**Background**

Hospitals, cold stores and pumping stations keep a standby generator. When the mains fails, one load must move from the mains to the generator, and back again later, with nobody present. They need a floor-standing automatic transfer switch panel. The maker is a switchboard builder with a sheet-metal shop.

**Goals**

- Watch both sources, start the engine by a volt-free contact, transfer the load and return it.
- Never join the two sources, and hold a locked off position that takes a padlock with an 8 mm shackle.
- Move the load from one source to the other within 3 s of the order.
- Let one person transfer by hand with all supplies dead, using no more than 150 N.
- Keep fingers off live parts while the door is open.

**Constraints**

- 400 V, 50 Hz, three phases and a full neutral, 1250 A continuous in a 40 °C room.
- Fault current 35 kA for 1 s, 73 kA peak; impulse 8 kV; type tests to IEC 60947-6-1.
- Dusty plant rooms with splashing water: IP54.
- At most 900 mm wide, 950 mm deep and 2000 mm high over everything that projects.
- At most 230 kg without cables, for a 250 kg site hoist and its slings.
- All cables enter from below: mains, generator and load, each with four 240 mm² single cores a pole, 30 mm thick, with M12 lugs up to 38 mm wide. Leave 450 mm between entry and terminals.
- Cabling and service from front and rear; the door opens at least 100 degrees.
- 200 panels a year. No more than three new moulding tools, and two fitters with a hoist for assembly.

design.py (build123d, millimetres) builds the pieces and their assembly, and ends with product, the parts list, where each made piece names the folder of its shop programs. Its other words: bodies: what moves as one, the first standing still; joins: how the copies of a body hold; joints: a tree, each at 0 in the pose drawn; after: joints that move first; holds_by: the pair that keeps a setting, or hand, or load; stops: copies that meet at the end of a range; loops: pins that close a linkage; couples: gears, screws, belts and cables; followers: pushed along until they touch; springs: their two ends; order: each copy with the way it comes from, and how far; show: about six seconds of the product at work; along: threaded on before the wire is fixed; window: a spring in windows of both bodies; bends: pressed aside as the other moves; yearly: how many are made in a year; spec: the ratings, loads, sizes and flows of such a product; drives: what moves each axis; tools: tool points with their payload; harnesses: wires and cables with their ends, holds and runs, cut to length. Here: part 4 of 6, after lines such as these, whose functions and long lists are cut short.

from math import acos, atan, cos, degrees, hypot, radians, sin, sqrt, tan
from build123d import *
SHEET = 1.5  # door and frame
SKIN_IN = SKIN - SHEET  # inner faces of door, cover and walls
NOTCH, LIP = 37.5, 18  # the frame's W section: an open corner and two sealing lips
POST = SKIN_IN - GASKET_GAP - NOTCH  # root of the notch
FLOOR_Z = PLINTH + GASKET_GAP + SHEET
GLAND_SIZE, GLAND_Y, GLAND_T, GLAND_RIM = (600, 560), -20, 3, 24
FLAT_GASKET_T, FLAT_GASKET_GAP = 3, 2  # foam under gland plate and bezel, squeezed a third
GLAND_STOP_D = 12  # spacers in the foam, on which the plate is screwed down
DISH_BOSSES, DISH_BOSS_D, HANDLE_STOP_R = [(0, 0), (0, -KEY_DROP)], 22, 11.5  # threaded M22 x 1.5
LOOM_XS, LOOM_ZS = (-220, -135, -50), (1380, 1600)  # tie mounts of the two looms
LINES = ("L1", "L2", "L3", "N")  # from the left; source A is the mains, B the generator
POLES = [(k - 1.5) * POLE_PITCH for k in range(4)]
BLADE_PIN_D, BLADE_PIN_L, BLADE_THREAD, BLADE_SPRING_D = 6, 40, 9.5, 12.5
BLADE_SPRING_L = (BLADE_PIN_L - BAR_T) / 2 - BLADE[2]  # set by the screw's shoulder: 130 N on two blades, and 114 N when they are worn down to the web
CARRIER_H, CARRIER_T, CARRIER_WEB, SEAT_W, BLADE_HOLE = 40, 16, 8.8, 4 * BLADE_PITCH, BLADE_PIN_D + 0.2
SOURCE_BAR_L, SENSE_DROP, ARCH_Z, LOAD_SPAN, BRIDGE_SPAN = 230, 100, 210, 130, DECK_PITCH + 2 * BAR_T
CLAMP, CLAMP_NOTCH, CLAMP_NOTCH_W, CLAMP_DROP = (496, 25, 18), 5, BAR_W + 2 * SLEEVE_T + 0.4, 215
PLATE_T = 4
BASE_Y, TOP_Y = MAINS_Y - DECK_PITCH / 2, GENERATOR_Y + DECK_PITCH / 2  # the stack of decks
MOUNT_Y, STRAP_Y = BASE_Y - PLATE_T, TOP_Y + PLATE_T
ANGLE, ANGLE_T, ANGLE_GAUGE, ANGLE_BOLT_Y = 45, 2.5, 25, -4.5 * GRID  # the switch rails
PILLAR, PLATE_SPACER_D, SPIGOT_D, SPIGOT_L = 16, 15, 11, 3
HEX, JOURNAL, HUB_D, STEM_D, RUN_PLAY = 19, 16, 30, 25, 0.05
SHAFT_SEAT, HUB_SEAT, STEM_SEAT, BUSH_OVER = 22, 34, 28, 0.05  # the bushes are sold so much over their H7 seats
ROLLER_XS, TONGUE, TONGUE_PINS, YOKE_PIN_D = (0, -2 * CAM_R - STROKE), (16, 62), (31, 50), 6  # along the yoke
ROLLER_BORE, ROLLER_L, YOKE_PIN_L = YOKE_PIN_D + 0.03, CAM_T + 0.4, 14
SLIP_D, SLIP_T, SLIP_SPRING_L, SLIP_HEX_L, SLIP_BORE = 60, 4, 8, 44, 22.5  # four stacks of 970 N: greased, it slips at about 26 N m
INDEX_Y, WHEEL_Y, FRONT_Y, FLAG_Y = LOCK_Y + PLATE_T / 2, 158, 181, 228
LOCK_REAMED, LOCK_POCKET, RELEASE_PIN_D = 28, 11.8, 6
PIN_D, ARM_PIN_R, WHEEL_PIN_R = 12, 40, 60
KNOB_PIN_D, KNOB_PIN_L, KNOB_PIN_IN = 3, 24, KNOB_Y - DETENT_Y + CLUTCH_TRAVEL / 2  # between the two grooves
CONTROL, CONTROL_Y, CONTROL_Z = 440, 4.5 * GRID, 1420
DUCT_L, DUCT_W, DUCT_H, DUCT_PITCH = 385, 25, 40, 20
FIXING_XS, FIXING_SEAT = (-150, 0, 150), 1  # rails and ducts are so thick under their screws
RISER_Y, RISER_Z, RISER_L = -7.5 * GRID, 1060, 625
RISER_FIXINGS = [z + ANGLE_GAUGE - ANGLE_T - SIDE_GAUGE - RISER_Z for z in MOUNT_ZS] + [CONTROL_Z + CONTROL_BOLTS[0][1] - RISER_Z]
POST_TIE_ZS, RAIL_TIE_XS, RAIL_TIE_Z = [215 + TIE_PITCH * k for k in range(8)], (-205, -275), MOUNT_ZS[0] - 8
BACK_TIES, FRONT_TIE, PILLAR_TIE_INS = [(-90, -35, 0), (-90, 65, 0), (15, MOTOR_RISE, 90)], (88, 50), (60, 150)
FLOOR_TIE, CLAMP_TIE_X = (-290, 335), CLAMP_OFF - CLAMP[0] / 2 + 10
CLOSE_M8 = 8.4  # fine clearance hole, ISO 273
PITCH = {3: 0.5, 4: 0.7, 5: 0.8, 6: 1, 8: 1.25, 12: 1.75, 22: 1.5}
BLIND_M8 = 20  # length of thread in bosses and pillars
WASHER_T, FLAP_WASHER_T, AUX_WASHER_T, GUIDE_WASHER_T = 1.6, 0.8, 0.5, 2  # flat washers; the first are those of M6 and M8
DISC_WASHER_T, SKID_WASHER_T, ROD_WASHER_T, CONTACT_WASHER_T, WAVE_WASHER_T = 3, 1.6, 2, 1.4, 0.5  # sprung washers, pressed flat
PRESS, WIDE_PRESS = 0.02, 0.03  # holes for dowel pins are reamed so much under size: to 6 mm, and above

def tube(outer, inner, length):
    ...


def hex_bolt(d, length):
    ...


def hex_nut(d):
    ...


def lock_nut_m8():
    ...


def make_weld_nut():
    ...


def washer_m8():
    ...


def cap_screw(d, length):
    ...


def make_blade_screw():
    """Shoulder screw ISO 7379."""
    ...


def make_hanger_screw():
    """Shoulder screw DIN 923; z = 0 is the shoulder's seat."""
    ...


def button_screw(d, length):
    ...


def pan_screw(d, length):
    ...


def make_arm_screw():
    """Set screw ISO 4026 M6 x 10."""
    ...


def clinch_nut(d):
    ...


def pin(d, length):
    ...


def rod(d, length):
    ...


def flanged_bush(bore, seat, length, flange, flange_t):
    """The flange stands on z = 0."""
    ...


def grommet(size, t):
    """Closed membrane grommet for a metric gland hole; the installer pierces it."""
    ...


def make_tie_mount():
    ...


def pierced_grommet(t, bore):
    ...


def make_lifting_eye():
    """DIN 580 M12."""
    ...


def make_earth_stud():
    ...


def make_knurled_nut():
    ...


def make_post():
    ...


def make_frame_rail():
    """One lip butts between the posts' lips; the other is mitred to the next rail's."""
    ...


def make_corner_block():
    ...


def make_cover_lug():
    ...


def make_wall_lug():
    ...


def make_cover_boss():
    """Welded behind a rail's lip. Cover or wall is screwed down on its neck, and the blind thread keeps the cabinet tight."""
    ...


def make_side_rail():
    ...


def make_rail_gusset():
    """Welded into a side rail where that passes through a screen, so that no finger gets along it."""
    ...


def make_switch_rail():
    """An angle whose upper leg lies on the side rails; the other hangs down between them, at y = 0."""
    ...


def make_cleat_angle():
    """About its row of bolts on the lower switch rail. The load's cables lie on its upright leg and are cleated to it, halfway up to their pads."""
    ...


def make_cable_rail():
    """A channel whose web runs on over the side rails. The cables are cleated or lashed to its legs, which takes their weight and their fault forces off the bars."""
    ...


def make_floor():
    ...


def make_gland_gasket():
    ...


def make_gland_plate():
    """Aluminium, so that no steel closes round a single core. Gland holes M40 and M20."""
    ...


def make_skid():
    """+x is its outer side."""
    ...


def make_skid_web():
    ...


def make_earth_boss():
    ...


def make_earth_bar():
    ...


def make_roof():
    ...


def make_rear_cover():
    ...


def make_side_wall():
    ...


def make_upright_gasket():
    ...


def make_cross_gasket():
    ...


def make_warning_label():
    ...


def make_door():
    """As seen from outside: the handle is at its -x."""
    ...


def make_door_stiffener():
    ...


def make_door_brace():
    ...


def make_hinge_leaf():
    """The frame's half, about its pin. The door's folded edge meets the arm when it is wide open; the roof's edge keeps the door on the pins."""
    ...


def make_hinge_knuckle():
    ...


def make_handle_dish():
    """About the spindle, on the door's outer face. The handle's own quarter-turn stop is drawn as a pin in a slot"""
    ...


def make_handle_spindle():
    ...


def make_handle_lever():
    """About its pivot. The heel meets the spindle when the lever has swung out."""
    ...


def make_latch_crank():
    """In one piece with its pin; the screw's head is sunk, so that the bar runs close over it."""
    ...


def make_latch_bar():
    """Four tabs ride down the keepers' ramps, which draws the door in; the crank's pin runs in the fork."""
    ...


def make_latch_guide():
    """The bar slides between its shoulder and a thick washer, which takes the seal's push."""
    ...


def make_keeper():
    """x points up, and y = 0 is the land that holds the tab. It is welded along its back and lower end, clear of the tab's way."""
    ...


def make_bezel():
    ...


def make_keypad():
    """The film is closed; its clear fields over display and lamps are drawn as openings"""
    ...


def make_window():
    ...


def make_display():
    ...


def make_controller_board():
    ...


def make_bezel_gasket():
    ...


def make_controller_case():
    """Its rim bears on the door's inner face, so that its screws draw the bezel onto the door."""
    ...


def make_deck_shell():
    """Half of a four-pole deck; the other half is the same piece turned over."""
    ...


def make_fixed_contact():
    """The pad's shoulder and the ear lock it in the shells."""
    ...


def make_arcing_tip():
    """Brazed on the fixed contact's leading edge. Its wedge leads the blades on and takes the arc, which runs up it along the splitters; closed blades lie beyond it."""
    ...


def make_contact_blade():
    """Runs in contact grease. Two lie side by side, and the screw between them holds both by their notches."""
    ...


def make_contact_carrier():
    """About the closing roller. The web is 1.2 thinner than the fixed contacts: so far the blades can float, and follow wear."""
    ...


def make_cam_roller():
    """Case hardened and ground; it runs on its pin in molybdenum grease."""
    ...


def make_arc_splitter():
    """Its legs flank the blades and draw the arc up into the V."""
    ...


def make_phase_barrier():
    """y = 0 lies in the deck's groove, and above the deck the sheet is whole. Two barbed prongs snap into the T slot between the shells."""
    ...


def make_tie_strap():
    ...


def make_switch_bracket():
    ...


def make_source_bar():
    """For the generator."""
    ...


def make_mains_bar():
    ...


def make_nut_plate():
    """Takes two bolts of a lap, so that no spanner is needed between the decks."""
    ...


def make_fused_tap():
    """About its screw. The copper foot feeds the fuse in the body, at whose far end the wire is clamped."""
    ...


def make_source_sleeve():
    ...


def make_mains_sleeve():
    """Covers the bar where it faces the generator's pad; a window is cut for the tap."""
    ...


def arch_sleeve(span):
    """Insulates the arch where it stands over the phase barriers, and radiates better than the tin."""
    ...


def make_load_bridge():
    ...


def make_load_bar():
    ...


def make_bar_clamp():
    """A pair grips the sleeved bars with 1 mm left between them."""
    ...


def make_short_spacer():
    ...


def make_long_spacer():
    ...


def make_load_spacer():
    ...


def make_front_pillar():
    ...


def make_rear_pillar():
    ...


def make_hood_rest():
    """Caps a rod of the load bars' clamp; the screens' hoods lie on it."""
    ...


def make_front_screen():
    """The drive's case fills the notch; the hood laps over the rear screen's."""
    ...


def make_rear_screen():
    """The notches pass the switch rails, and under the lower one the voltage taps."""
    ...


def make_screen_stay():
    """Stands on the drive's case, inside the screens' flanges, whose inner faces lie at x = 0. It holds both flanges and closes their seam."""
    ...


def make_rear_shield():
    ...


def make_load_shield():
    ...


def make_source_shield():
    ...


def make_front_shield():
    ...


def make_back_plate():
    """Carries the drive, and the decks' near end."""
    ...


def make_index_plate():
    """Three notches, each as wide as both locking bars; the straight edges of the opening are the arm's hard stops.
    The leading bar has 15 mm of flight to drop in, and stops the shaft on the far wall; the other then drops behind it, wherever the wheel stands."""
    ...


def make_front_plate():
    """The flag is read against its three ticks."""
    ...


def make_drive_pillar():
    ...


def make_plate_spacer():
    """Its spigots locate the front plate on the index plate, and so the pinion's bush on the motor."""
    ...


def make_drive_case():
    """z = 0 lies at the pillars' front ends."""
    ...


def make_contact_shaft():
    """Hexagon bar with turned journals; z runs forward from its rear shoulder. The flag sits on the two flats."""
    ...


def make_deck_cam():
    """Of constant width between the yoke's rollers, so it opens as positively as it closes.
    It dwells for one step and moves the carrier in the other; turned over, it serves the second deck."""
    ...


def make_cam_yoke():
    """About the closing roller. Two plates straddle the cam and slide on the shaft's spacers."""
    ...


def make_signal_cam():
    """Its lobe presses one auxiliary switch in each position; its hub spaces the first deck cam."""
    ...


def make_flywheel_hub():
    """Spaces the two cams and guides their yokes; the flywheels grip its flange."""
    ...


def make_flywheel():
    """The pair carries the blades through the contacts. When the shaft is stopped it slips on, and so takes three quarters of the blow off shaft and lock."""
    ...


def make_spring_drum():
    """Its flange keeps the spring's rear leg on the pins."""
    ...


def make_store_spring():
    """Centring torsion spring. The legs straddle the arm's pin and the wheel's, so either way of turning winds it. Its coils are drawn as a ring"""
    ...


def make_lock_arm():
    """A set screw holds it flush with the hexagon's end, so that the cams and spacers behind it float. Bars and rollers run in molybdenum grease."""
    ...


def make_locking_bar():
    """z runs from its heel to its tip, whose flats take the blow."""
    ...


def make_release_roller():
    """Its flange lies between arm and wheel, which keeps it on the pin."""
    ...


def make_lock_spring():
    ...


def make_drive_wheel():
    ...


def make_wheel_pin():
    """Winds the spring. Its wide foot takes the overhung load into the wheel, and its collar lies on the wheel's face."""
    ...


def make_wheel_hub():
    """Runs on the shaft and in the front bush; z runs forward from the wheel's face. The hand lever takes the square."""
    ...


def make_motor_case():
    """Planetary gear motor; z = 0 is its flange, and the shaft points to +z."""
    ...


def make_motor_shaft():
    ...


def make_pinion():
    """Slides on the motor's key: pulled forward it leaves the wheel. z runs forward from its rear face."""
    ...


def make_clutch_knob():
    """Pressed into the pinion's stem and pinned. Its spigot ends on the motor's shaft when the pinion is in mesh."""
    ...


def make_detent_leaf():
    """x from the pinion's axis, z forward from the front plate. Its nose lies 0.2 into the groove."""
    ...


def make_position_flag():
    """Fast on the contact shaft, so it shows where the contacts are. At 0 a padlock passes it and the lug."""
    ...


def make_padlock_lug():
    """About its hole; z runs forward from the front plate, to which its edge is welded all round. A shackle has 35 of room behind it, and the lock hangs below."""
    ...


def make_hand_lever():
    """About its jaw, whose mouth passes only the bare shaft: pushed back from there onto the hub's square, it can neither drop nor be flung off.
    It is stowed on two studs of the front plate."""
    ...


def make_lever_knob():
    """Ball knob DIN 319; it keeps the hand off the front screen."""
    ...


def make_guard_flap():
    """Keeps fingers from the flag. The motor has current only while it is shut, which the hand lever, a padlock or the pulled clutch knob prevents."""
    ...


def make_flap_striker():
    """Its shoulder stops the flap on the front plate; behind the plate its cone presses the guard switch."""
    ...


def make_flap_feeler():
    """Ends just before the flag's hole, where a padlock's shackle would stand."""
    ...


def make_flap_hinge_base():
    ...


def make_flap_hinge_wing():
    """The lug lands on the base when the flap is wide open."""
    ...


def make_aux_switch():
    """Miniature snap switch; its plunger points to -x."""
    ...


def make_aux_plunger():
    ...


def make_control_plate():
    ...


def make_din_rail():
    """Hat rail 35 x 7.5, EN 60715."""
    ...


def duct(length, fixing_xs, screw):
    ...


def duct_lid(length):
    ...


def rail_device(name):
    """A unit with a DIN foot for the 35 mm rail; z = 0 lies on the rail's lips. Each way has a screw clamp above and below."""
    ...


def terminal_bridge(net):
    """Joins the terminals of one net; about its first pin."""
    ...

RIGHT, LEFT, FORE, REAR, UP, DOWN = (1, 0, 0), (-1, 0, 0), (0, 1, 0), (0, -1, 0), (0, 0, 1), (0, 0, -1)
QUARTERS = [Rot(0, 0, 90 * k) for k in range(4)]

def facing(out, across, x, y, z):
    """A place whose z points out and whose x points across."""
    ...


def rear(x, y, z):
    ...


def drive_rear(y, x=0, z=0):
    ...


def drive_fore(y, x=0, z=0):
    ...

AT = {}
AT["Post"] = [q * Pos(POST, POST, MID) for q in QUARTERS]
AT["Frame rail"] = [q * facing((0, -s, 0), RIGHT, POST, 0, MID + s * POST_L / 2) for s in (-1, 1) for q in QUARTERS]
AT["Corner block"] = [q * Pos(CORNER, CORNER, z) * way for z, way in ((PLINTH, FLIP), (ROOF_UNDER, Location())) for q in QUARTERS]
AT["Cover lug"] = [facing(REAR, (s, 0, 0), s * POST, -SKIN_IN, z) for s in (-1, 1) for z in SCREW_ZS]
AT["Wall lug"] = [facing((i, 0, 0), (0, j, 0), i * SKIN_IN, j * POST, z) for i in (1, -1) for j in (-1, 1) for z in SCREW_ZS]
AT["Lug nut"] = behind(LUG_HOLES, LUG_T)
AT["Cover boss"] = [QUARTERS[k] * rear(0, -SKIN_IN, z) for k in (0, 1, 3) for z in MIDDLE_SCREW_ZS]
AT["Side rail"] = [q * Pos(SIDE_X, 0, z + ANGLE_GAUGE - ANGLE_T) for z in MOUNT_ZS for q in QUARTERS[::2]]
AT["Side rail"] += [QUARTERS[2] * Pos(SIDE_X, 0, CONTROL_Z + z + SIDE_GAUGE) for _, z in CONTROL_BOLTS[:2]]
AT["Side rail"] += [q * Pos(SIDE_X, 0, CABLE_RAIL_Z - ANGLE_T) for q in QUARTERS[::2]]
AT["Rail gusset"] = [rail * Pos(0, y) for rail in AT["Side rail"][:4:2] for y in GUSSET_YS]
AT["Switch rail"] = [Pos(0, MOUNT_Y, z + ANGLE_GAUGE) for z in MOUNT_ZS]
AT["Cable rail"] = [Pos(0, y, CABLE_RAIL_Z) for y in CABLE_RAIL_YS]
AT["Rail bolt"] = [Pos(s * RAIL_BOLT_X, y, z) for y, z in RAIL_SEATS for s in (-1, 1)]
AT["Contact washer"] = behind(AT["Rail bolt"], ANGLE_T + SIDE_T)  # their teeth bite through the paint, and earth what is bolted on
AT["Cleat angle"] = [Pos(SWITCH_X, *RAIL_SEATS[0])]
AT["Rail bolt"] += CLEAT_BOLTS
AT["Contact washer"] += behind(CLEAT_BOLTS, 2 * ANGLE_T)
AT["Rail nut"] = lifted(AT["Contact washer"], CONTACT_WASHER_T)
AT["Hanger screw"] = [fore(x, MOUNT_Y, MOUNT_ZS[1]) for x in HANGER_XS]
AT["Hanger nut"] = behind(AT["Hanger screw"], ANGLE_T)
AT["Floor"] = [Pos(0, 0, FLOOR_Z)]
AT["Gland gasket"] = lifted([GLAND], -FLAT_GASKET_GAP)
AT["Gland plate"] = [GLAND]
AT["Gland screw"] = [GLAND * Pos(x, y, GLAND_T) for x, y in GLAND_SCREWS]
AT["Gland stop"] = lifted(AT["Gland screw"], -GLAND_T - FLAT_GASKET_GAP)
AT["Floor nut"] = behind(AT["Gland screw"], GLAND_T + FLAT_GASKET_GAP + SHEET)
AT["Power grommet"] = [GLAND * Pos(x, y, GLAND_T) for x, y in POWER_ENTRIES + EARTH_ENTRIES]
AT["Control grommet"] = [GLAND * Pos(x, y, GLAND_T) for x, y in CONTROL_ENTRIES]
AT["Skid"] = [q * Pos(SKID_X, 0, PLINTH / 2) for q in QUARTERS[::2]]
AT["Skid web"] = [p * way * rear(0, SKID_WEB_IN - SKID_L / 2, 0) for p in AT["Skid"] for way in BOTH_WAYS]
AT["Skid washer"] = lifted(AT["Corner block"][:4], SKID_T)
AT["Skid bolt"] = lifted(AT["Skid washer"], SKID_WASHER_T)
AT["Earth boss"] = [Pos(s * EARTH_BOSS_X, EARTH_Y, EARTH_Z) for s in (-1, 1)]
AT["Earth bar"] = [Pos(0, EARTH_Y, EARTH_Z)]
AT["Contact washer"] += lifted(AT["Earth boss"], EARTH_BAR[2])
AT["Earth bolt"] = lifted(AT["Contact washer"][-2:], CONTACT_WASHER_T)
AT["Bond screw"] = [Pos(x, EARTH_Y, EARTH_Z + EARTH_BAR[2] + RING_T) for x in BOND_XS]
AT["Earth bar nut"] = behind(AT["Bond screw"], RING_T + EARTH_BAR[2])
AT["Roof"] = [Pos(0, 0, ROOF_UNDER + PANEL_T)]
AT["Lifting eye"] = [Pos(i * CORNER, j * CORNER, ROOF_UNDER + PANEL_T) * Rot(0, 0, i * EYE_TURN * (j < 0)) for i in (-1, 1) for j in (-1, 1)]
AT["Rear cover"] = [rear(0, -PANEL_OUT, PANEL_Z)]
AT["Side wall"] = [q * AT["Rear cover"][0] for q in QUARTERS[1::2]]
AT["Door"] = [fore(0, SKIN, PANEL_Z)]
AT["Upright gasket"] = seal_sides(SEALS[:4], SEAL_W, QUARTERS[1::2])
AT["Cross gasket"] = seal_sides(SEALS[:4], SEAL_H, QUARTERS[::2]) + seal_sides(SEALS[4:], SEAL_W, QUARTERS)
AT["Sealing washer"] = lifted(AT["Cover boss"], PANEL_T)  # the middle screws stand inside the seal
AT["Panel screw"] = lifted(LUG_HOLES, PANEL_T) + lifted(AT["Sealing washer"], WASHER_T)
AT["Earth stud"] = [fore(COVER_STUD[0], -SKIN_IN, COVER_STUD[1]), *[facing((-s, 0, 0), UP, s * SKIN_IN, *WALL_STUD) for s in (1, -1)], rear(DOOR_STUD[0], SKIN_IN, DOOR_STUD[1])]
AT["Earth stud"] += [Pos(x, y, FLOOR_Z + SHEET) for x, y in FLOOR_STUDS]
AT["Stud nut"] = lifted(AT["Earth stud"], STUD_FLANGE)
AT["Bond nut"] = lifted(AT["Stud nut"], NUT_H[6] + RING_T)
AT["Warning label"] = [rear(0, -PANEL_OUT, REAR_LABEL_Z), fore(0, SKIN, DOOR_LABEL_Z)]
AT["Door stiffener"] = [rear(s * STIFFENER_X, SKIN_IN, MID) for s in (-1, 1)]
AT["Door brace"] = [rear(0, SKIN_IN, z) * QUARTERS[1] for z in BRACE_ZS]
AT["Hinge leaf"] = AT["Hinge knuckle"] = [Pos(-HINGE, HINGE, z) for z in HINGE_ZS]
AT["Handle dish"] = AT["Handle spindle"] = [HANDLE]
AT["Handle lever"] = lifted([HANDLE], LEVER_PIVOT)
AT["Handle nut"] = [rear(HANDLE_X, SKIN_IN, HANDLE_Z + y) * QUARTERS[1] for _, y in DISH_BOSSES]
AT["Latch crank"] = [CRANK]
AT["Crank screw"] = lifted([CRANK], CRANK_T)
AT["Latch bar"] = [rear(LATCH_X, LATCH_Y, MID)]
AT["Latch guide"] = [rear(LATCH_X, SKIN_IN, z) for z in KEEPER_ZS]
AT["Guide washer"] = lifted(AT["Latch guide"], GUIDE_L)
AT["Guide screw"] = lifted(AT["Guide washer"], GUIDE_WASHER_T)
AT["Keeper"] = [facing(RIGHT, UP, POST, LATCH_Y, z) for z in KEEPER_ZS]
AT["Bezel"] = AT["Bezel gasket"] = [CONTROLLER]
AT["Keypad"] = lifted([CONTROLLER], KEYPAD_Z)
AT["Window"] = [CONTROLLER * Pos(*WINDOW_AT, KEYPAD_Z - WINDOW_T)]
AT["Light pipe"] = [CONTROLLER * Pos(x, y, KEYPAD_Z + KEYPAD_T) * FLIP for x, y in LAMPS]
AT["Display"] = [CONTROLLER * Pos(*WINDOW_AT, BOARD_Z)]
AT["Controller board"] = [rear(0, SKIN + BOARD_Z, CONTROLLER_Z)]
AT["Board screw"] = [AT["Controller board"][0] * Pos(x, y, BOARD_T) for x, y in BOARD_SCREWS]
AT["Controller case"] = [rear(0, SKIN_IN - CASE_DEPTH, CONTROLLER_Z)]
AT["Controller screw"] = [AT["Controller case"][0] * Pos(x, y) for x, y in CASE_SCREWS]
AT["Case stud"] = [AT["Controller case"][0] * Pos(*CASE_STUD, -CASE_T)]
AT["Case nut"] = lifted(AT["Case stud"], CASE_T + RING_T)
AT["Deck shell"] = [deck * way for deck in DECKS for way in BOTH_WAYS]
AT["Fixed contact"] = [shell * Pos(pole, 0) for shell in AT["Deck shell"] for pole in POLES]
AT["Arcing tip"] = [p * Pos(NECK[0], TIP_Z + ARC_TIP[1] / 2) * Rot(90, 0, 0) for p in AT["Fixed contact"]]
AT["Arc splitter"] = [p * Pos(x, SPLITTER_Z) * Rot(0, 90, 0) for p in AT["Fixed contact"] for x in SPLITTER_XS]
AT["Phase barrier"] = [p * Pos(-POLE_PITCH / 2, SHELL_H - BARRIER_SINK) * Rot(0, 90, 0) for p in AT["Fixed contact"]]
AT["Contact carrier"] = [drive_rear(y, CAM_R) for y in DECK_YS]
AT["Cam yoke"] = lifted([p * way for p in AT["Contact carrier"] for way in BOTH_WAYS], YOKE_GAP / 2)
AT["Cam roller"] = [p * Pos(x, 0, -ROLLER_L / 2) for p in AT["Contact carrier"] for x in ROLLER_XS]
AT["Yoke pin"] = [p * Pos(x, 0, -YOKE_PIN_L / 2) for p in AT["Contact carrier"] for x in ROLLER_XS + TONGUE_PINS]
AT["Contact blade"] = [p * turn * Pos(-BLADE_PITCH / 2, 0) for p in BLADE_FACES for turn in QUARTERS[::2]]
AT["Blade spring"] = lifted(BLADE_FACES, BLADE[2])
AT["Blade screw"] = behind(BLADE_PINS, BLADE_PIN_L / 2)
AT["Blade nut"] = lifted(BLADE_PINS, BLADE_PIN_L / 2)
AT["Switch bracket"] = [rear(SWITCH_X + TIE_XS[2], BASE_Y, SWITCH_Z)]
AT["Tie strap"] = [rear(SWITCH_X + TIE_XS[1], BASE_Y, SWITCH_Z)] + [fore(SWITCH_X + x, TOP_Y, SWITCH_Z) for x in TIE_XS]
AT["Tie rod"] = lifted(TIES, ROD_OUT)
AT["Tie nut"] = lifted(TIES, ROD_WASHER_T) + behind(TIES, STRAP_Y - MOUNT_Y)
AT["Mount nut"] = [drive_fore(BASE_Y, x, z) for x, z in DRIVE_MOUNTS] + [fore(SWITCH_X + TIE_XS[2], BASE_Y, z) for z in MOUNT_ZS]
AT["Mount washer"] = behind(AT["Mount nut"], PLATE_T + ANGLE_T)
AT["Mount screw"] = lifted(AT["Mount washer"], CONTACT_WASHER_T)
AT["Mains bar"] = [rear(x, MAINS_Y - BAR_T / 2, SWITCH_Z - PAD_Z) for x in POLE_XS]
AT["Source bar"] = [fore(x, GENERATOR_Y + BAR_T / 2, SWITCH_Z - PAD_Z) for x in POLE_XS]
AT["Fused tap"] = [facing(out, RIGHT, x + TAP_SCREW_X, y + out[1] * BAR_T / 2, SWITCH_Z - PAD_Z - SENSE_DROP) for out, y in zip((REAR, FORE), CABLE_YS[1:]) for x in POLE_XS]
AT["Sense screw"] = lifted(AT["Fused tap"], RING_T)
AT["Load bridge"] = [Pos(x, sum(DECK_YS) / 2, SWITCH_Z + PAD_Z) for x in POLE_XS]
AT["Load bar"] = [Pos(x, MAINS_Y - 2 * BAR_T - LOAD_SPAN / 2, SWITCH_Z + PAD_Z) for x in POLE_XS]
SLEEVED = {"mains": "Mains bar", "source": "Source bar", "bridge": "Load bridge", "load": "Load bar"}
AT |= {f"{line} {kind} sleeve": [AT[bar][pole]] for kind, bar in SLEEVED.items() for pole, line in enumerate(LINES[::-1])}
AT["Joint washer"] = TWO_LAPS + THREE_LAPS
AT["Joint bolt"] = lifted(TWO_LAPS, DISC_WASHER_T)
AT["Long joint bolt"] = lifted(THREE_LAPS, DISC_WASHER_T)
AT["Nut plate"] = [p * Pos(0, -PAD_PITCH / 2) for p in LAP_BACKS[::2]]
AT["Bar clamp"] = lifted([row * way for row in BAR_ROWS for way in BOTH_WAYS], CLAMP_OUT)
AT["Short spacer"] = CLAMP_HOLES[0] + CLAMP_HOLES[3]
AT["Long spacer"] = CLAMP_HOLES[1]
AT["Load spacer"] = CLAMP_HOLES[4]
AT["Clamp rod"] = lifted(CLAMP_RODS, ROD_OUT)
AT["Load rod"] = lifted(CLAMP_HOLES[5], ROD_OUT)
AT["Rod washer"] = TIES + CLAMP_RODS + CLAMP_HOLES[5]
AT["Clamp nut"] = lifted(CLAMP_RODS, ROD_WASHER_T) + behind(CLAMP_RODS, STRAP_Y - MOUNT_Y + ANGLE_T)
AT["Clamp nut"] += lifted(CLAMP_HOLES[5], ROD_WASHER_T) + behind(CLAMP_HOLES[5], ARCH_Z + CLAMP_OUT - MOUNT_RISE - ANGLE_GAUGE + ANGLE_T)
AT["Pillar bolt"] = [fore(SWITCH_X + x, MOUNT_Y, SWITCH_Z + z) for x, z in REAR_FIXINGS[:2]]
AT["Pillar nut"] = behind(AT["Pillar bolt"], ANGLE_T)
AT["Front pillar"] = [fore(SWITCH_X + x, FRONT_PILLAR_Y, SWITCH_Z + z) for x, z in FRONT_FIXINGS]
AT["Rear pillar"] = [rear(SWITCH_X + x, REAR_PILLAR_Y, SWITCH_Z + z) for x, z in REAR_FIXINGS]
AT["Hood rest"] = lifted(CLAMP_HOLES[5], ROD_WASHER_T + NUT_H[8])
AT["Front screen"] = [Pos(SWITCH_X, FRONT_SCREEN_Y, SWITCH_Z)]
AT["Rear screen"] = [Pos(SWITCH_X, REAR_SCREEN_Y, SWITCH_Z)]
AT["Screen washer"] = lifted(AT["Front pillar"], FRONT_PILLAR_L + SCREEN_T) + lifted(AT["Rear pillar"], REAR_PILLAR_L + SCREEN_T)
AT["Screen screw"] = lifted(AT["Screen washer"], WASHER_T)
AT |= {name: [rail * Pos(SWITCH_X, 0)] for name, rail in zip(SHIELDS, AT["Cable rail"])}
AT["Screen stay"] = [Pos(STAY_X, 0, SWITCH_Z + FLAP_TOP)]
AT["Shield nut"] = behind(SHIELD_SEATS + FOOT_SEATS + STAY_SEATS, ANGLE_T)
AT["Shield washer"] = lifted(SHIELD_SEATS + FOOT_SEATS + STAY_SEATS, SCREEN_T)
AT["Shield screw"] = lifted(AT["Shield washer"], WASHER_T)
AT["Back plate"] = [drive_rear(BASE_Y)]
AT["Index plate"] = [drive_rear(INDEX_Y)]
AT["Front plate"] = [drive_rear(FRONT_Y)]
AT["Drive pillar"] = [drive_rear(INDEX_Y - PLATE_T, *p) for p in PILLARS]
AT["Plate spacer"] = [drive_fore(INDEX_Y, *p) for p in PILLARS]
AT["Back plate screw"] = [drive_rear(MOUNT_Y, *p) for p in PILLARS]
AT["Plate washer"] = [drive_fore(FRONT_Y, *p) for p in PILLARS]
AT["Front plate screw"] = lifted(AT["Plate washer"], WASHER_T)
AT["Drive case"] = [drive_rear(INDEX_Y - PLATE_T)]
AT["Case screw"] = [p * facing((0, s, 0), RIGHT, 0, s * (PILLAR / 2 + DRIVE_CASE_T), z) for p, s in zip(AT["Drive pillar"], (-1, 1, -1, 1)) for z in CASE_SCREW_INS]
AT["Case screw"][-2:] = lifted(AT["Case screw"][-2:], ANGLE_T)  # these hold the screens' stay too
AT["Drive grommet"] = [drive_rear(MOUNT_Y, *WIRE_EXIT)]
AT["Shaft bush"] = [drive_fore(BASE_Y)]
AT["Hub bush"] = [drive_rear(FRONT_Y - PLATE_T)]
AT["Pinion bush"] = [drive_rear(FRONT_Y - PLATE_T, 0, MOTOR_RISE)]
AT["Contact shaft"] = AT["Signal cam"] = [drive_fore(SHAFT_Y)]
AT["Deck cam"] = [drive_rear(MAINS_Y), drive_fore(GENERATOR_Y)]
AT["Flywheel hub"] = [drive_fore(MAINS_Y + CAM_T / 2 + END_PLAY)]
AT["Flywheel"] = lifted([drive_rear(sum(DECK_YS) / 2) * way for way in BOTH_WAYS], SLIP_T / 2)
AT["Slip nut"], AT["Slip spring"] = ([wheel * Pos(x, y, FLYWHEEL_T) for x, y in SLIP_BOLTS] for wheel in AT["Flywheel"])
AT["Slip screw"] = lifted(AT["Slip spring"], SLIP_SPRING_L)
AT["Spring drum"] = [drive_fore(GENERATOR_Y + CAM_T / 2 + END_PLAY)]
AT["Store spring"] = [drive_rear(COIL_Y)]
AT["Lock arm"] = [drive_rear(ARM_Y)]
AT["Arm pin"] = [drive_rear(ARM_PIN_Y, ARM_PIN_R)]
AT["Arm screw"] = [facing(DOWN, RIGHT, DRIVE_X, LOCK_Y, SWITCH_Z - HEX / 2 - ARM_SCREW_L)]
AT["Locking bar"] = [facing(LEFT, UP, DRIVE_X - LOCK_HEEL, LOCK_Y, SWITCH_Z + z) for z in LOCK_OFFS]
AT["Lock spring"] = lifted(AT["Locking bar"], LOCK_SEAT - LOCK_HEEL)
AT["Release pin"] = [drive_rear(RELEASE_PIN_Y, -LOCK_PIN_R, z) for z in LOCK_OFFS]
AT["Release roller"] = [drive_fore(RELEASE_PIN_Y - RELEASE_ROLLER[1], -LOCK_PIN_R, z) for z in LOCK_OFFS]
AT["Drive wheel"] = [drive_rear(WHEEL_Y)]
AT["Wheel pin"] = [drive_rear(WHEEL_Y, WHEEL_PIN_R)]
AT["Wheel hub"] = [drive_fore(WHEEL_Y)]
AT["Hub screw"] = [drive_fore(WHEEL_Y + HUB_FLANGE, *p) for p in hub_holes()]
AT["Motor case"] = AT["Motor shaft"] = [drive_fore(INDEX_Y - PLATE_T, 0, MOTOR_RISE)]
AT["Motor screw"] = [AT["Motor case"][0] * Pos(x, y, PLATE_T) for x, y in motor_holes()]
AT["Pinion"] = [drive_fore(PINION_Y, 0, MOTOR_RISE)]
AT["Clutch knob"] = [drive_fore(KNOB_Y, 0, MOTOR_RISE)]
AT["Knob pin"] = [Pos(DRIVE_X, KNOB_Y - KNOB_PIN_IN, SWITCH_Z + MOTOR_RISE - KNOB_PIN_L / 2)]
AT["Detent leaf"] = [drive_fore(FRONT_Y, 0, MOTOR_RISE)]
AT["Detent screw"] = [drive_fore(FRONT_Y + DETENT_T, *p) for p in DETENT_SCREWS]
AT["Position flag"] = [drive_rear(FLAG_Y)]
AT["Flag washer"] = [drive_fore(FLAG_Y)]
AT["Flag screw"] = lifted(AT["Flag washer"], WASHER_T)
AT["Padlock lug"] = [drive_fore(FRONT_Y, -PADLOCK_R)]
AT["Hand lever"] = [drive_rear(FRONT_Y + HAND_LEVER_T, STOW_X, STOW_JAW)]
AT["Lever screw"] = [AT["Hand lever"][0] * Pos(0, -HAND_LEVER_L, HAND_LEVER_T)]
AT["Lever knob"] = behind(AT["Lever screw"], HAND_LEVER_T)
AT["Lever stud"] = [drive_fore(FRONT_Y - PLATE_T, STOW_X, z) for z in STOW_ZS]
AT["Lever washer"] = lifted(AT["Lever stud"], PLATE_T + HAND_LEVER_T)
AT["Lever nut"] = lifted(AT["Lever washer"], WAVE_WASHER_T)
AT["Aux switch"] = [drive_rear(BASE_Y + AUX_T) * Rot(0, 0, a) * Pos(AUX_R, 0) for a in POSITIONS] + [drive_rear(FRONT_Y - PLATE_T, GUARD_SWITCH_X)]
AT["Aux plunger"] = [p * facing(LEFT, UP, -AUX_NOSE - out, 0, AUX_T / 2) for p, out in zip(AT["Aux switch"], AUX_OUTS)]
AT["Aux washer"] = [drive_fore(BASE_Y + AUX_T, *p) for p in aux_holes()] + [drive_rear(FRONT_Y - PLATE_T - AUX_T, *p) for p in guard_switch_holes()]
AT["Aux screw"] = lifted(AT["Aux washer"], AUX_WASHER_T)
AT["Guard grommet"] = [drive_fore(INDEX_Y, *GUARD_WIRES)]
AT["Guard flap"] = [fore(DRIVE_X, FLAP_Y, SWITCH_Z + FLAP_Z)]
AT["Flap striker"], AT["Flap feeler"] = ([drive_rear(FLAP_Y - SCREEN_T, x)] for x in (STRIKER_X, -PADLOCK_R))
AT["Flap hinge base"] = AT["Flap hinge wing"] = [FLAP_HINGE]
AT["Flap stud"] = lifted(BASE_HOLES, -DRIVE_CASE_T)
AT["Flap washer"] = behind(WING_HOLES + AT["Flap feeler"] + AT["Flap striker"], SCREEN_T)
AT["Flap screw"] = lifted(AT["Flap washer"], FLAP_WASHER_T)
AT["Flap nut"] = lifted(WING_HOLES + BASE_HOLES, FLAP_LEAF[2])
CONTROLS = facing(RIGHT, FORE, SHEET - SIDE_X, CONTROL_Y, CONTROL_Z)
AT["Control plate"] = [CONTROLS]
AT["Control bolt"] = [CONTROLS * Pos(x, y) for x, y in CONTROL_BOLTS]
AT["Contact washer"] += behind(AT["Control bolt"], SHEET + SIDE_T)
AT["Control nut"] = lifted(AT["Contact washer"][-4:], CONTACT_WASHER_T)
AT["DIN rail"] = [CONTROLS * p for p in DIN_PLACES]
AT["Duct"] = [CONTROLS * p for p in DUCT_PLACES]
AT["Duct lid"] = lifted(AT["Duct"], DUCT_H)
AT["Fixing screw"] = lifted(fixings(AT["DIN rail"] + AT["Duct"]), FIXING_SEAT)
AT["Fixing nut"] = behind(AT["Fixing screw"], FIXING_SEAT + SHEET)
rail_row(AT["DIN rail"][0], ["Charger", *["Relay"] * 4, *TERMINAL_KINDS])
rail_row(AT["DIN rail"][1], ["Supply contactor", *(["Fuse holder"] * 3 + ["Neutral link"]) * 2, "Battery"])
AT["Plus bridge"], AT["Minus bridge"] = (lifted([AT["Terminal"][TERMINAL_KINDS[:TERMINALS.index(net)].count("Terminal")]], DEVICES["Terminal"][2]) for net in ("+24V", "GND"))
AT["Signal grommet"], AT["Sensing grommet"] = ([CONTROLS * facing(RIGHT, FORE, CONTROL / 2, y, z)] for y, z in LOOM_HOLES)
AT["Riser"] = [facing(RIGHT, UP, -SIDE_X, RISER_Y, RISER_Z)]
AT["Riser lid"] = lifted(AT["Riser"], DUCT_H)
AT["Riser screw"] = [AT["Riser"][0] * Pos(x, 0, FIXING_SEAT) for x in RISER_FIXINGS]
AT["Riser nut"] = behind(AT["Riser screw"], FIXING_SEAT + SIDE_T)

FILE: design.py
# cable tie mounts, by what they stick to
TIE_MOUNTS = {
    "Back plate-1": [drive_fore(BASE_Y, x, z) * Rot(0, 0, turn) for x, z, turn in BACK_TIES],
    "Front plate-1": [drive_rear(FRONT_Y - PLATE_T, *FRONT_TIE)],
    "Drive pillar-4": [AT["Drive pillar"][3] * rear(0, -PILLAR / 2, z) for z in PILLAR_TIE_INS],
    "Switch rail-1": [rear(x, MOUNT_Y - ANGLE_T, RAIL_TIE_Z) * QUARTERS[1] for x in RAIL_TIE_XS],
    **{f"Bar clamp-{k}": [AT["Bar clamp"][k - 1] * Pos(pole, low) * QUARTERS[1] for pole in POLES[2::-1]] for k, low in ((1, -3), (4, 3))},
    **{f"Bar clamp-{k}": [AT["Bar clamp"][k - 1] * facing((0, s, 0), RIGHT, CLAMP_TIE_X, s * CLAMP[1] / 2, -CLAMP[2] / 2)] for k, s in ((2, 1), (3, -1))},
    "Floor-1": [Pos(*FLOOR_TIE, FLOOR_Z + SHEET) * QUARTERS[1]],
    "Post-2": [facing(RIGHT, FORE, SHEET - POST, POST + NOTCH / 2 - 2, z) for z in POST_TIE_ZS],
    "Control plate-1": [CONTROLS * Pos(8 * DUCT_PITCH, 11 - CONTROL / 2)],
    "Door-1": [rear(x, SKIN_IN, z) * QUARTERS[3] for z in LOOM_ZS for x in LOOM_XS],
}
AT["Tie mount"] = sum(TIE_MOUNTS.values(), [])


def placed(name, piece):
    return [place * piece for place in AT[name]]


if __name__ == "__main__":
    assembly = Compound(children=[
        *placed("Post", make_post()),  # Post
        *placed("Frame rail", make_frame_rail()),  # Frame rail
        *placed("Corner block", make_corner_block()),  # Corner block
        *placed("Cover lug", make_cover_lug()),  # Cover lug
        *placed("Wall lug", make_wall_lug()),  # Wall lug
        *placed("Lug nut", clinch_nut(6)),  # Lug nut
        *placed("Cover boss", make_cover_boss()),  # Cover boss
        *placed("Side rail", make_side_rail()),  # Side rail
        *placed("Rail gusset", make_rail_gusset()),  # Rail gusset
        *placed("Switch rail", make_switch_rail()),  # Switch rail
        *placed("Cable rail", make_cable_rail()),  # Cable rail
        *placed("Cleat angle", make_cleat_angle()),  # Cleat angle
        *placed("Hanger screw", make_hanger_screw()),  # Hanger screw
        *placed("Hanger nut", hex_nut(6)),  # Hanger nut
        *placed("Rail bolt", hex_bolt(8, 16)),  # Rail bolt
        *placed("Contact washer", tube(18, 8.2, CONTACT_WASHER_T)),  # Contact washer
        *placed("Rail nut", hex_nut(8)),  # Rail nut
        *placed("Floor", make_floor()),  # Floor
        *placed("Gland gasket", make_gland_gasket()),  # Gland gasket
        *placed("Gland stop", tube(GLAND_STOP_D, 6.4, FLAT_GASKET_GAP)),  # Gland stop
        *placed("Gland plate", make_gland_plate()),  # Gland plate
        *placed("Gland screw", pan_screw(6, 12)),  # Gland screw
        *placed("Floor nut", clinch_nut(6)),  # Floor nut
        *placed("Power grommet", grommet(40, GLAND_T)),  # Power grommet
        *placed("Control grommet", grommet(20, GLAND_T)),  # Control grommet

        *placed("Skid", make_skid()),  # Skid
        *placed("Skid web", make_skid_web()),  # Skid web
        *placed("Skid washer", tube(24, 12.4, SKID_WASHER_T)),  # Skid washer
        *placed("Skid bolt", hex_bolt(12, 25)),  # Skid bolt
        *placed("Earth boss", make_earth_boss()),  # Earth boss
        *placed("Earth bar", make_earth_bar()),  # Earth bar
        *placed("Earth bolt", hex_bolt(8, 20)),  # Earth bolt
        *placed("Bond screw", hex_bolt(6, 16)),  # Bond screw
        *placed("Earth bar nut", hex_nut(6)),  # Earth bar nut
        *placed("Roof", make_roof()),  # Roof
        *placed("Lifting eye", make_lifting_eye()),  # Lifting eye
        *placed("Rear cover", make_rear_cover()),  # Rear cover
        *placed("Side wall", make_side_wall()),  # Side wall
        *placed("Door", make_door()),  # Door
        *placed("Upright gasket", make_upright_gasket()),  # Upright gasket
        *placed("Cross gasket", make_cross_gasket()),  # Cross gasket
        *placed("Sealing washer", tube(12, 6.4, WASHER_T)),  # Sealing washer
        *placed("Panel screw", button_screw(6, 12)),  # Panel screw
        *placed("Earth stud", make_earth_stud()),  # Earth stud
        *placed("Stud nut", hex_nut(6)),  # Stud nut
        *placed("Bond nut", hex_nut(6)),  # Bond nut
        *placed("Warning label", make_warning_label()),  # Warning label
        *placed("Door stiffener", make_door_stiffener()),  # Door stiffener
        *placed("Door brace", make_door_brace()),  # Door brace
        *placed("Hinge leaf", make_hinge_leaf()),  # Hinge leaf
        *placed("Hinge knuckle", make_hinge_knuckle()),  # Hinge knuckle
        *placed("Handle dish", make_handle_dish()),  # Handle dish
        *placed("Handle spindle", make_handle_spindle()),  # Handle spindle
        *placed("Handle lever", make_handle_lever()),  # Handle lever
        *placed("Handle nut", hex_nut(DISH_BOSS_D)),  # Handle nut
        *placed("Latch crank", make_latch_crank()),  # Latch crank
        *placed("Crank screw", pan_screw(6, 10)),  # Crank screw
        *placed("Latch bar", make_latch_bar()),  # Latch bar
        *placed("Latch guide", make_latch_guide()),  # Latch guide
        *placed("Guide washer", tube(15, 5.3, GUIDE_WASHER_T)),  # Guide washer
        *placed("Guide screw", button_screw(5, 10)),  # Guide screw
        *placed("Keeper", make_keeper()),  # Keeper
        *placed("Bezel", make_bezel()),  # Bezel
        *placed("Bezel gasket", make_bezel_gasket()),  # Bezel gasket
        *placed("Keypad", make_keypad()),  # Keypad
        *placed("Window", make_window()),  # Window
        *placed("Light pipe", pin(3, 8)),  # Light pipe
        *placed("Display", make_display()),  # Display
        *placed("Controller board", make_controller_board()),  # Controller board
        *placed("Board screw", pan_screw(3, 8)),  # Board screw
        *placed("Controller case", make_controller_case()),  # Controller case
        *placed("Controller screw", pan_screw(3.5, 13)),  # Controller screw
        *placed("Case stud", pin(4, 10)),  # Case stud
        *placed("Case nut", hex_nut(4)),  # Case nut
        *placed("Deck shell", make_deck_shell()),  # Deck shell
        *placed("Fixed contact", make_fixed_contact()),  # Fixed contact
        *placed("Arcing tip", make_arcing_tip()),  # Arcing tip
        *placed("Arc splitter", make_arc_splitter()),  # Arc splitter
        *placed("Phase barrier", make_phase_barrier()),  # Phase barrier
        *placed("Contact carrier", make_contact_carrier()),  # Contact carrier
        *placed("Cam yoke", make_cam_yoke()),  # Cam yoke
        *placed("Cam roller", make_cam_roller()),  # Cam roller
        *placed("Yoke pin", pin(YOKE_PIN_D, YOKE_PIN_L)),  # Yoke pin
        *placed("Contact blade", make_contact_blade()),  # Contact blade
        *placed("Blade spring", tube(BLADE_SPRING_D, BLADE_HOLE, BLADE_SPRING_L)),  # Blade spring
        *placed("Blade screw", make_blade_screw()),  # Blade screw
        *placed("Blade nut", hex_nut(5)),  # Blade nut
        *placed("Switch bracket", make_switch_bracket()),  # Switch bracket
        *placed("Tie strap", make_tie_strap()),  # Tie strap
        *placed("Tie rod", rod(8, 230)),  # Tie rod
        *placed("Tie nut", hex_nut(8)),  # Tie nut
        *placed("Mount nut", make_weld_nut()),  # Mount nut
        *placed("Mount washer", tube(18, 8.2, CONTACT_WASHER_T)),  # Mount washer
        *placed("Mount screw", hex_bolt(8, 16)),  # Mount screw
        *placed("Mains bar", make_mains_bar()),  # Mains bar
        *placed("Source bar", make_source_bar()),  # Source bar
        *placed("Fused tap", make_fused_tap()),  # Fused tap
        *placed("Sense screw", cap_screw(5, 10)),  # Sense screw
        *placed("Load bridge", make_load_bridge()),  # Load bridge
        *placed("Load bar", make_load_bar()),  # Load bar
        *placed("L1 mains sleeve", make_mains_sleeve()),  # L1 mains sleeve
        *placed("L2 mains sleeve", make_mains_sleeve()),  # L2 mains sleeve
        *placed("L3 mains sleeve", make_mains_sleeve()),  # L3 mains sleeve
        *placed("N mains sleeve", make_mains_sleeve()),  # N mains sleeve
        *placed("L1 source sleeve", make_source_sleeve()),  # L1 source sleeve
        *placed("L2 source sleeve", make_source_sleeve()),  # L2 source sleeve
        *placed("L3 source sleeve", make_source_sleeve()),  # L3 source sleeve
        *placed("N source sleeve", make_source_sleeve()),  # N source sleeve
        *placed("L1 bridge sleeve", arch_sleeve(BRIDGE_SPAN)),  # L1 bridge sleeve
        *placed("L2 bridge sleeve", arch_sleeve(BRIDGE_SPAN)),  # L2 bridge sleeve
        *placed("L3 bridge sleeve", arch_sleeve(BRIDGE_SPAN)),  # L3 bridge sleeve
        *placed("N bridge sleeve", arch_sleeve(BRIDGE_SPAN)),  # N bridge sleeve
        *placed("L1 load sleeve", arch_sleeve(LOAD_SPAN)),  # L1 load sleeve
        *placed("L2 load sleeve", arch_sleeve(LOAD_SPAN)),  # L2 load sleeve
        *placed("L3 load sleeve", arch_sleeve(LOAD_SPAN)),  # L3 load sleeve
        *placed("N load sleeve", arch_sleeve(LOAD_SPAN)),  # N load sleeve
        *placed("Joint washer", tube(29, 13, DISC_WASHER_T)),  # Joint washer
        *placed("Joint bolt", hex_bolt(12, 35)),  # Joint bolt
        *placed("Long joint bolt", hex_bolt(12, 45)),  # Long joint bolt
        *placed("Nut plate", make_nut_plate()),  # Nut plate
        *placed("Bar clamp", make_bar_clamp()),  # Bar clamp
        *placed("Short spacer", make_short_spacer()),  # Short spacer
        *placed("Long spacer", make_long_spacer()),  # Long spacer
        *placed("Load spacer", make_load_spacer()),  # Load spacer
        *placed("Clamp rod", rod(8, 240)),  # Clamp rod
        *placed("Load rod", rod(8, 200)),  # Load rod
        *placed("Rod washer", tube(18, CLOSE_M8, ROD_WASHER_T)),  # Rod washer
        *placed("Clamp nut", hex_nut(8)),  # Clamp nut
        *placed("Pillar bolt", hex_bolt(8, 25)),  # Pillar bolt
        *placed("Pillar nut", hex_nut(8)),  # Pillar nut
        *placed("Front pillar", make_front_pillar()),  # Front pillar
        *placed("Rear pillar", make_rear_pillar()),  # Rear pillar
        *placed("Hood rest", make_hood_rest()),  # Hood rest
        *placed("Front screen", make_front_screen()),  # Front screen
        *placed("Rear screen", make_rear_screen()),  # Rear screen
        *placed("Screen stay", make_screen_stay()),  # Screen stay
        *placed("Screen washer", washer_m8()),  # Screen washer
        *placed("Screen screw", button_screw(8, 20)),  # Screen screw
        *placed("Rear shield", make_rear_shield()),  # Rear shield
        *placed("Load shield", make_load_shield()),  # Load shield
        *placed("Source shield", make_source_shield()),  # Source shield
        *placed("Front shield", make_front_shield()),  # Front shield
        *placed("Shield nut", clinch_nut(6)),  # Shield nut
        *placed("Shield washer", tube(12, 6.4, WASHER_T)),  # Shield washer
        *placed("Shield screw", button_screw(6, 12)),  # Shield screw
        *placed("Back plate", make_back_plate()),  # Back plate
        *placed("Index plate", make_index_plate()),  # Index plate
        *placed("Front plate", make_front_plate()),  # Front plate
        *placed("Drive pillar", make_drive_pillar()),  # Drive pillar
        *placed("Plate spacer", make_plate_spacer()),  # Plate spacer
        *placed("Back plate screw", cap_screw(8, 20)),  # Back plate screw
        *placed("Plate washer", washer_m8()),  # Plate washer
        *placed("Front plate screw", hex_bolt(8, 65)),  # Front plate screw
        *placed("Drive case", make_drive_case()),  # Drive case
        *placed("Case screw", pan_screw(4, 12)),  # Case screw
        *placed("Drive grommet", pierced_grommet(PLATE_T, 9.8)),  # Drive grommet
        *placed("Tie mount", make_tie_mount()),  # Tie mount
        *placed("Shaft bush", flanged_bush(JOURNAL, SHAFT_SEAT, 16, 28, 3)),  # Shaft bush
        *placed("Hub bush", flanged_bush(HUB_D, HUB_SEAT, 9, 42, 2)),  # Hub bush
        *placed("Pinion bush", flanged_bush(STEM_D, STEM_SEAT, 11.5, 35, 1.5)),  # Pinion bush
        *placed("Contact shaft", make_contact_shaft()),  # Contact shaft
        *placed("Signal cam", make_signal_cam()),  # Signal cam
        *placed("Deck cam", make_deck_cam()),  # Deck cam
        *placed("Flywheel hub", make_flywheel_hub()),  # Flywheel hub
        *placed("Flywheel", make_flywheel()),  # Flywheel
        *placed("Slip spring", tube(16, 8.2, SLIP_SPRING_L)),  # Slip spring
        *placed("Slip screw", cap_screw(8, 45)),  # Slip screw
        *placed("Slip nut", lock_nut_m8()),  # Slip nut
        *placed("Spring drum", make_spring_drum()),  # Spring drum
        *placed("Store spring", make_store_spring()),  # Store spring
        *placed("Lock arm", make_lock_arm()),  # Lock arm
        *placed("Arm pin", pin(PIN_D, 85)),  # Arm pin
        *placed("Arm screw", make_arm_screw()),  # Arm screw
        *placed("Locking bar", make_locking_bar()),  # Locking bar
        *placed("Lock spring", make_lock_spring()),  # Lock spring
        *placed("Release pin", pin(RELEASE_PIN_D, 24)),  # Release pin
        *placed("Release roller", make_release_roller()),  # Release roller
        *placed("Drive wheel", make_drive_wheel()),  # Drive wheel
        *placed("Wheel pin", make_wheel_pin()),  # Wheel pin
        *placed("Wheel hub", make_wheel_hub()),  # Wheel hub
        *placed("Hub screw", cap_screw(6, 16)),  # Hub screw
        *placed("Motor case", make_motor_case()),  # Motor case
        *placed("Motor shaft", make_motor_shaft()),  # Motor shaft
        *placed("Motor screw", button_screw(5, 12)),  # Motor screw
        *placed("Pinion", make_pinion()),  # Pinion
        *placed("Clutch knob", make_clutch_knob()),  # Clutch knob
        *placed("Knob pin", tube(KNOB_PIN_D + 2 * PRESS, 1.8, KNOB_PIN_L)),  # Knob pin
        *placed("Detent leaf", make_detent_leaf()),  # Detent leaf
        *placed("Detent screw", pan_screw(4, 5)),  # Detent screw
        *placed("Position flag", make_position_flag()),  # Position flag
        *placed("Flag washer", tube(18, 6.4, WASHER_T)),  # Flag washer
        *placed("Flag screw", pan_screw(6, 12)),  # Flag screw
        *placed("Padlock lug", make_padlock_lug()),  # Padlock lug
        *placed("Hand lever", make_hand_lever()),  # Hand lever
        *placed("Lever knob", make_lever_knob()),  # Lever knob
        *placed("Lever screw", button_screw(8, 16)),  # Lever screw
        *placed("Lever stud", pin(6, 25)),  # Lever stud
        *placed("Lever washer", tube(12, 6.4, WAVE_WASHER_T)),  # Lever washer
        *placed("Lever nut", make_knurled_nut()),  # Lever nut
        *placed("Aux switch", make_aux_switch()),  # Aux switch
        *placed("Aux plunger", make_aux_plunger()),  # Aux plunger
        *placed("Aux washer", tube(7, 3.2, AUX_WASHER_T)),  # Aux washer
        *placed("Aux screw", cap_screw(3, 14)),  # Aux screw
        *placed("Guard grommet", pierced_grommet(PLATE_T, 5.8)),  # Guard grommet
        *placed("Guard flap", make_guard_flap()),  # Guard flap
        *placed("Flap striker", make_flap_striker()),  # Flap striker
        *placed("Flap feeler", make_flap_feeler()),  # Flap feeler
        *placed("Flap hinge base", make_flap_hinge_base()),  # Flap hinge base
        *placed("Flap hinge wing", make_flap_hinge_wing()),  # Flap hinge wing
        *placed("Flap stud", pin(4, 10)),  # Flap stud
        *placed("Flap washer", tube(9, 4.3, FLAP_WASHER_T)),  # Flap washer
        *placed("Flap screw", pan_screw(4, 12)),  # Flap screw
        *placed("Flap nut", hex_nut(4)),  # Flap nut
        *placed("Control plate", make_control_plate()),  # Control plate
        *placed("Control bolt", hex_bolt(8, 16)),  # Control bolt
        *placed("Control nut", hex_nut(8)),  # Control nut
        *placed("DIN rail", make_din_rail()),  # DIN rail
        *placed("Duct", duct(DUCT_L, FIXING_XS, 4)),  # Duct
        *placed("Duct lid", duct_lid(DUCT_L)),  # Duct lid
        *placed("Fixing screw", pan_screw(4, 8)),  # Fixing screw
        *placed("Fixing nut", clinch_nut(4)),  # Fixing nut
        *placed("End stop", rail_device("End stop")),  # End stop
        *placed("Battery", rail_device("Battery")),  # Battery
        *placed("Charger", rail_device("Charger")),  # Charger
        *placed("Terminal", rail_device("Terminal")),  # Terminal
        *placed("Earth terminal", rail_device("Earth terminal")),  # Earth terminal
        *placed("Motor fuse", rail_device("Motor fuse")),  # Motor fuse
        *placed("Field fuse", rail_device("Field fuse")),  # Field fuse
        *placed("Supply contactor", rail_device("Supply contactor")),  # Supply contactor
        *placed("Relay", rail_device("Relay")),  # Relay
        *placed("Fuse holder", rail_device("Fuse holder")),  # Fuse holder
        *placed("Neutral link", rail_device("Neutral link")),  # Neutral link
        *placed("Plus bridge", terminal_bridge("+24V")),  # Plus bridge
        *placed("Minus bridge", terminal_bridge("GND")),  # Minus bridge
        *placed("Signal grommet", pierced_grommet(SHEET, 9.6)),  # Signal grommet
        *placed("Sensing grommet", pierced_grommet(SHEET, 7.8)),  # Sensing grommet
        *placed("Riser", duct(RISER_L, RISER_FIXINGS, 8)),  # Riser
        *placed("Riser lid", duct_lid(RISER_L)),  # Riser lid
        *placed("Riser screw", button_screw(8, 12)),  # Riser screw
        *placed("Riser nut", hex_nut(8)),  # Riser nut
    ])


# ================================================================ the product
GREY, TEAL = "#c8c8c2 paint", "#0f3544 paint"
FOAM, LAMINATE, IVORY = "dark grey rubber", "#9c2f26 plastic", "#e4e0d4 plastic"
DOOR_HINGE = "concealed weld-on cabinet hinge, 120 degrees"
SWING_HANDLE = "swing handle 190 x 32 with key cylinder"
GEAR_MOTOR = "planetary gear motor 52 mm, 24 V 90 W, 13 N m at 55 rpm"
SNAP_SWITCH = "miniature snap-action limit switch 250 V 16 A, with leads"
FRICTION_HINGE = "friction hinge 50 x 50, 0.8 N m, with a stop at 90 degrees"
BAR_SLEEVE = "heat-shrink busbar sleeve 80/40, flame-retardant cross-linked polyolefin, 1 kV"
WIRING_DUCT = "slotted wiring duct 25 x 40 with lid"
RISER_DUCT = "slotted wiring duct 25 x 40 with lid, 625 long"


def made(folder, material, finish, **more):
    return {"folder": folder, "material": material, "finish": finish, **more}


def unit(name, material, finish, grams, **more):
    return {"bought": name, "material": material, "finish": finish, "grams": grams, **more}


def dowel(size, grams):
    return unit(f"hardened dowel pin ISO 8734 {size}", "bearing steel 100Cr6", "steel", grams)


def thread(d, start, end, male=False):
    return {"male": male, "d": d, "pitch": PITCH[d], "from": start, "to": end}


def pillar_threads(length):
    return [thread(8, (0, 0, 0), (0, 0, BLIND_M8)), thread(8, (0, 0, length), (0, 0, length - BLIND_M8))]

def every(*names):
    return [f"{name}-{k + 1}" for name in names for k in range(len(AT[name]))]


def of_deck(deck, *names):
    """The copies that belong to the mains' deck (0) or the generator's (1)."""
    return [copy for name in names for k, copy in enumerate(every(name)) if 2 * k // len(AT[name]) == deck]


def seal_of(panel):
    """The four strips on the cover (0), a wall (1, 2), the door (3) or the roof (4)."""
    first = 2 * panel
    return (every("Upright gasket")[first:first + 2] + every("Cross gasket")[first:])[:4]


def mounts_on(host):
    hosts = [name for name, places in TIE_MOUNTS.items() for _ in places]
    return [mount for mount, name in zip(every("Tie mount"), hosts) if name == host]


def sleeve_on(bar):
    name, _, number = bar.rpartition("-")
    return next(f"{LINES[-int(number)]} {kind} sleeve-1" for kind in SLEEVED if SLEEVED[kind] == name)


def place_of(copy):
    name, _, number = copy.rpartition("-")
    return AT[name][int(number) - 1]


def point(copy, x=0, y=0, z=0):
    return [round(v, 3) for v in (place_of(copy) * Pos(x, y, z)).position]


def axis_of(copy, sign=1):
    return tuple(round(sign * v, 6) + 0 for v in Plane(place_of(copy)).z_dir)


def joined(name, others, how, count=1):
    """Each copy of name to the nearest of the others."""
    apart = lambda a, b: (place_of(a).position - place_of(b).position).length
    return [[a, b, how] for a in every(name) for b in sorted(others, key=lambda b: apart(a, b))[:count]]


def put(copies, way, travel=320):
    return {"put": [copies] if isinstance(copies, str) else copies, "from": way, "travel": travel}


def led(copies, *path):
    return {"put": [copies] if isinstance(copies, str) else copies, "path": path}


def axially(copies, travel=40):
    """Steps that bring copies in along their own z, one for each direction."""
    return [put([c for c in copies if axis_of(c) == way], way, travel) for way in dict.fromkeys(map(axis_of, copies))]


def round_a_corner(copies, travel, *onward):
    """As axially, for copies that then leave the cabinet another way."""
    return [led(step["put"], tuple(travel * v for v in step["from"]), *onward) for step in axially(copies)]


def group(name, first, *steps):
    return {"group": name, "steps": [{"put": [first]}, *steps]}


def panel_steps(panel):
    """Earth stud, seal and the stud's first nut."""
    stud, nut = (every(name)[panel] for name in ("Earth stud", "Stud nut"))
    return [put(copy, axis_of(stud)) for copy in (stud, *seal_of(panel), nut)]


def aux_steps(k, way):
    """An auxiliary switch with its two screws."""
    return [put([f"Aux switch-{k + 1}", f"Aux plunger-{k + 1}"], way), *[put(every(name)[2 * k:2 * k + 2], way) for name in ("Aux washer", "Aux screw")]]


def carrier_copies(deck):
    return of_deck(deck, "Contact carrier", "Cam yoke", "Cam roller", "Yoke pin", "Contact blade", "Blade spring", "Blade screw", "Blade nut")


def deck_steps(deck):
    """Carrier and cam are pinned together, and slide down the shaft into the open shell."""
    n = deck + 1
    return [
        put(f"Deck shell-{2 * n - 1}", FORE),
        group(f"carrier {n}", f"Contact carrier-{n}",
              *[step for k in (0, 1) for step in axially(of_deck(deck, "Contact blade")[k::2])],
              *[step for name in ("Blade spring", "Blade screw", "Blade nut") for step in axially(of_deck(deck, name))],
              put(f"Cam yoke-{2 * n - 1}", REAR),
              put(of_deck(deck, "Yoke pin"), FORE),
              put(of_deck(deck, "Cam roller"), FORE),
              put(f"Deck cam-{n}", FORE),
              put(f"Cam yoke-{2 * n}", FORE)),
        put(f"@carrier {n}", FORE),
        *[step for contact, tip in zip(of_deck(deck, "Fixed contact"), of_deck(deck, "Arcing tip"))
          for step in (group(contact.lower(), contact, put(tip, LEFT, 20)), put("@" + contact.lower(), FORE))],
        put(of_deck(deck, "Arc splitter"), FORE),
        put(f"Deck shell-{2 * n}", FORE),
    ]
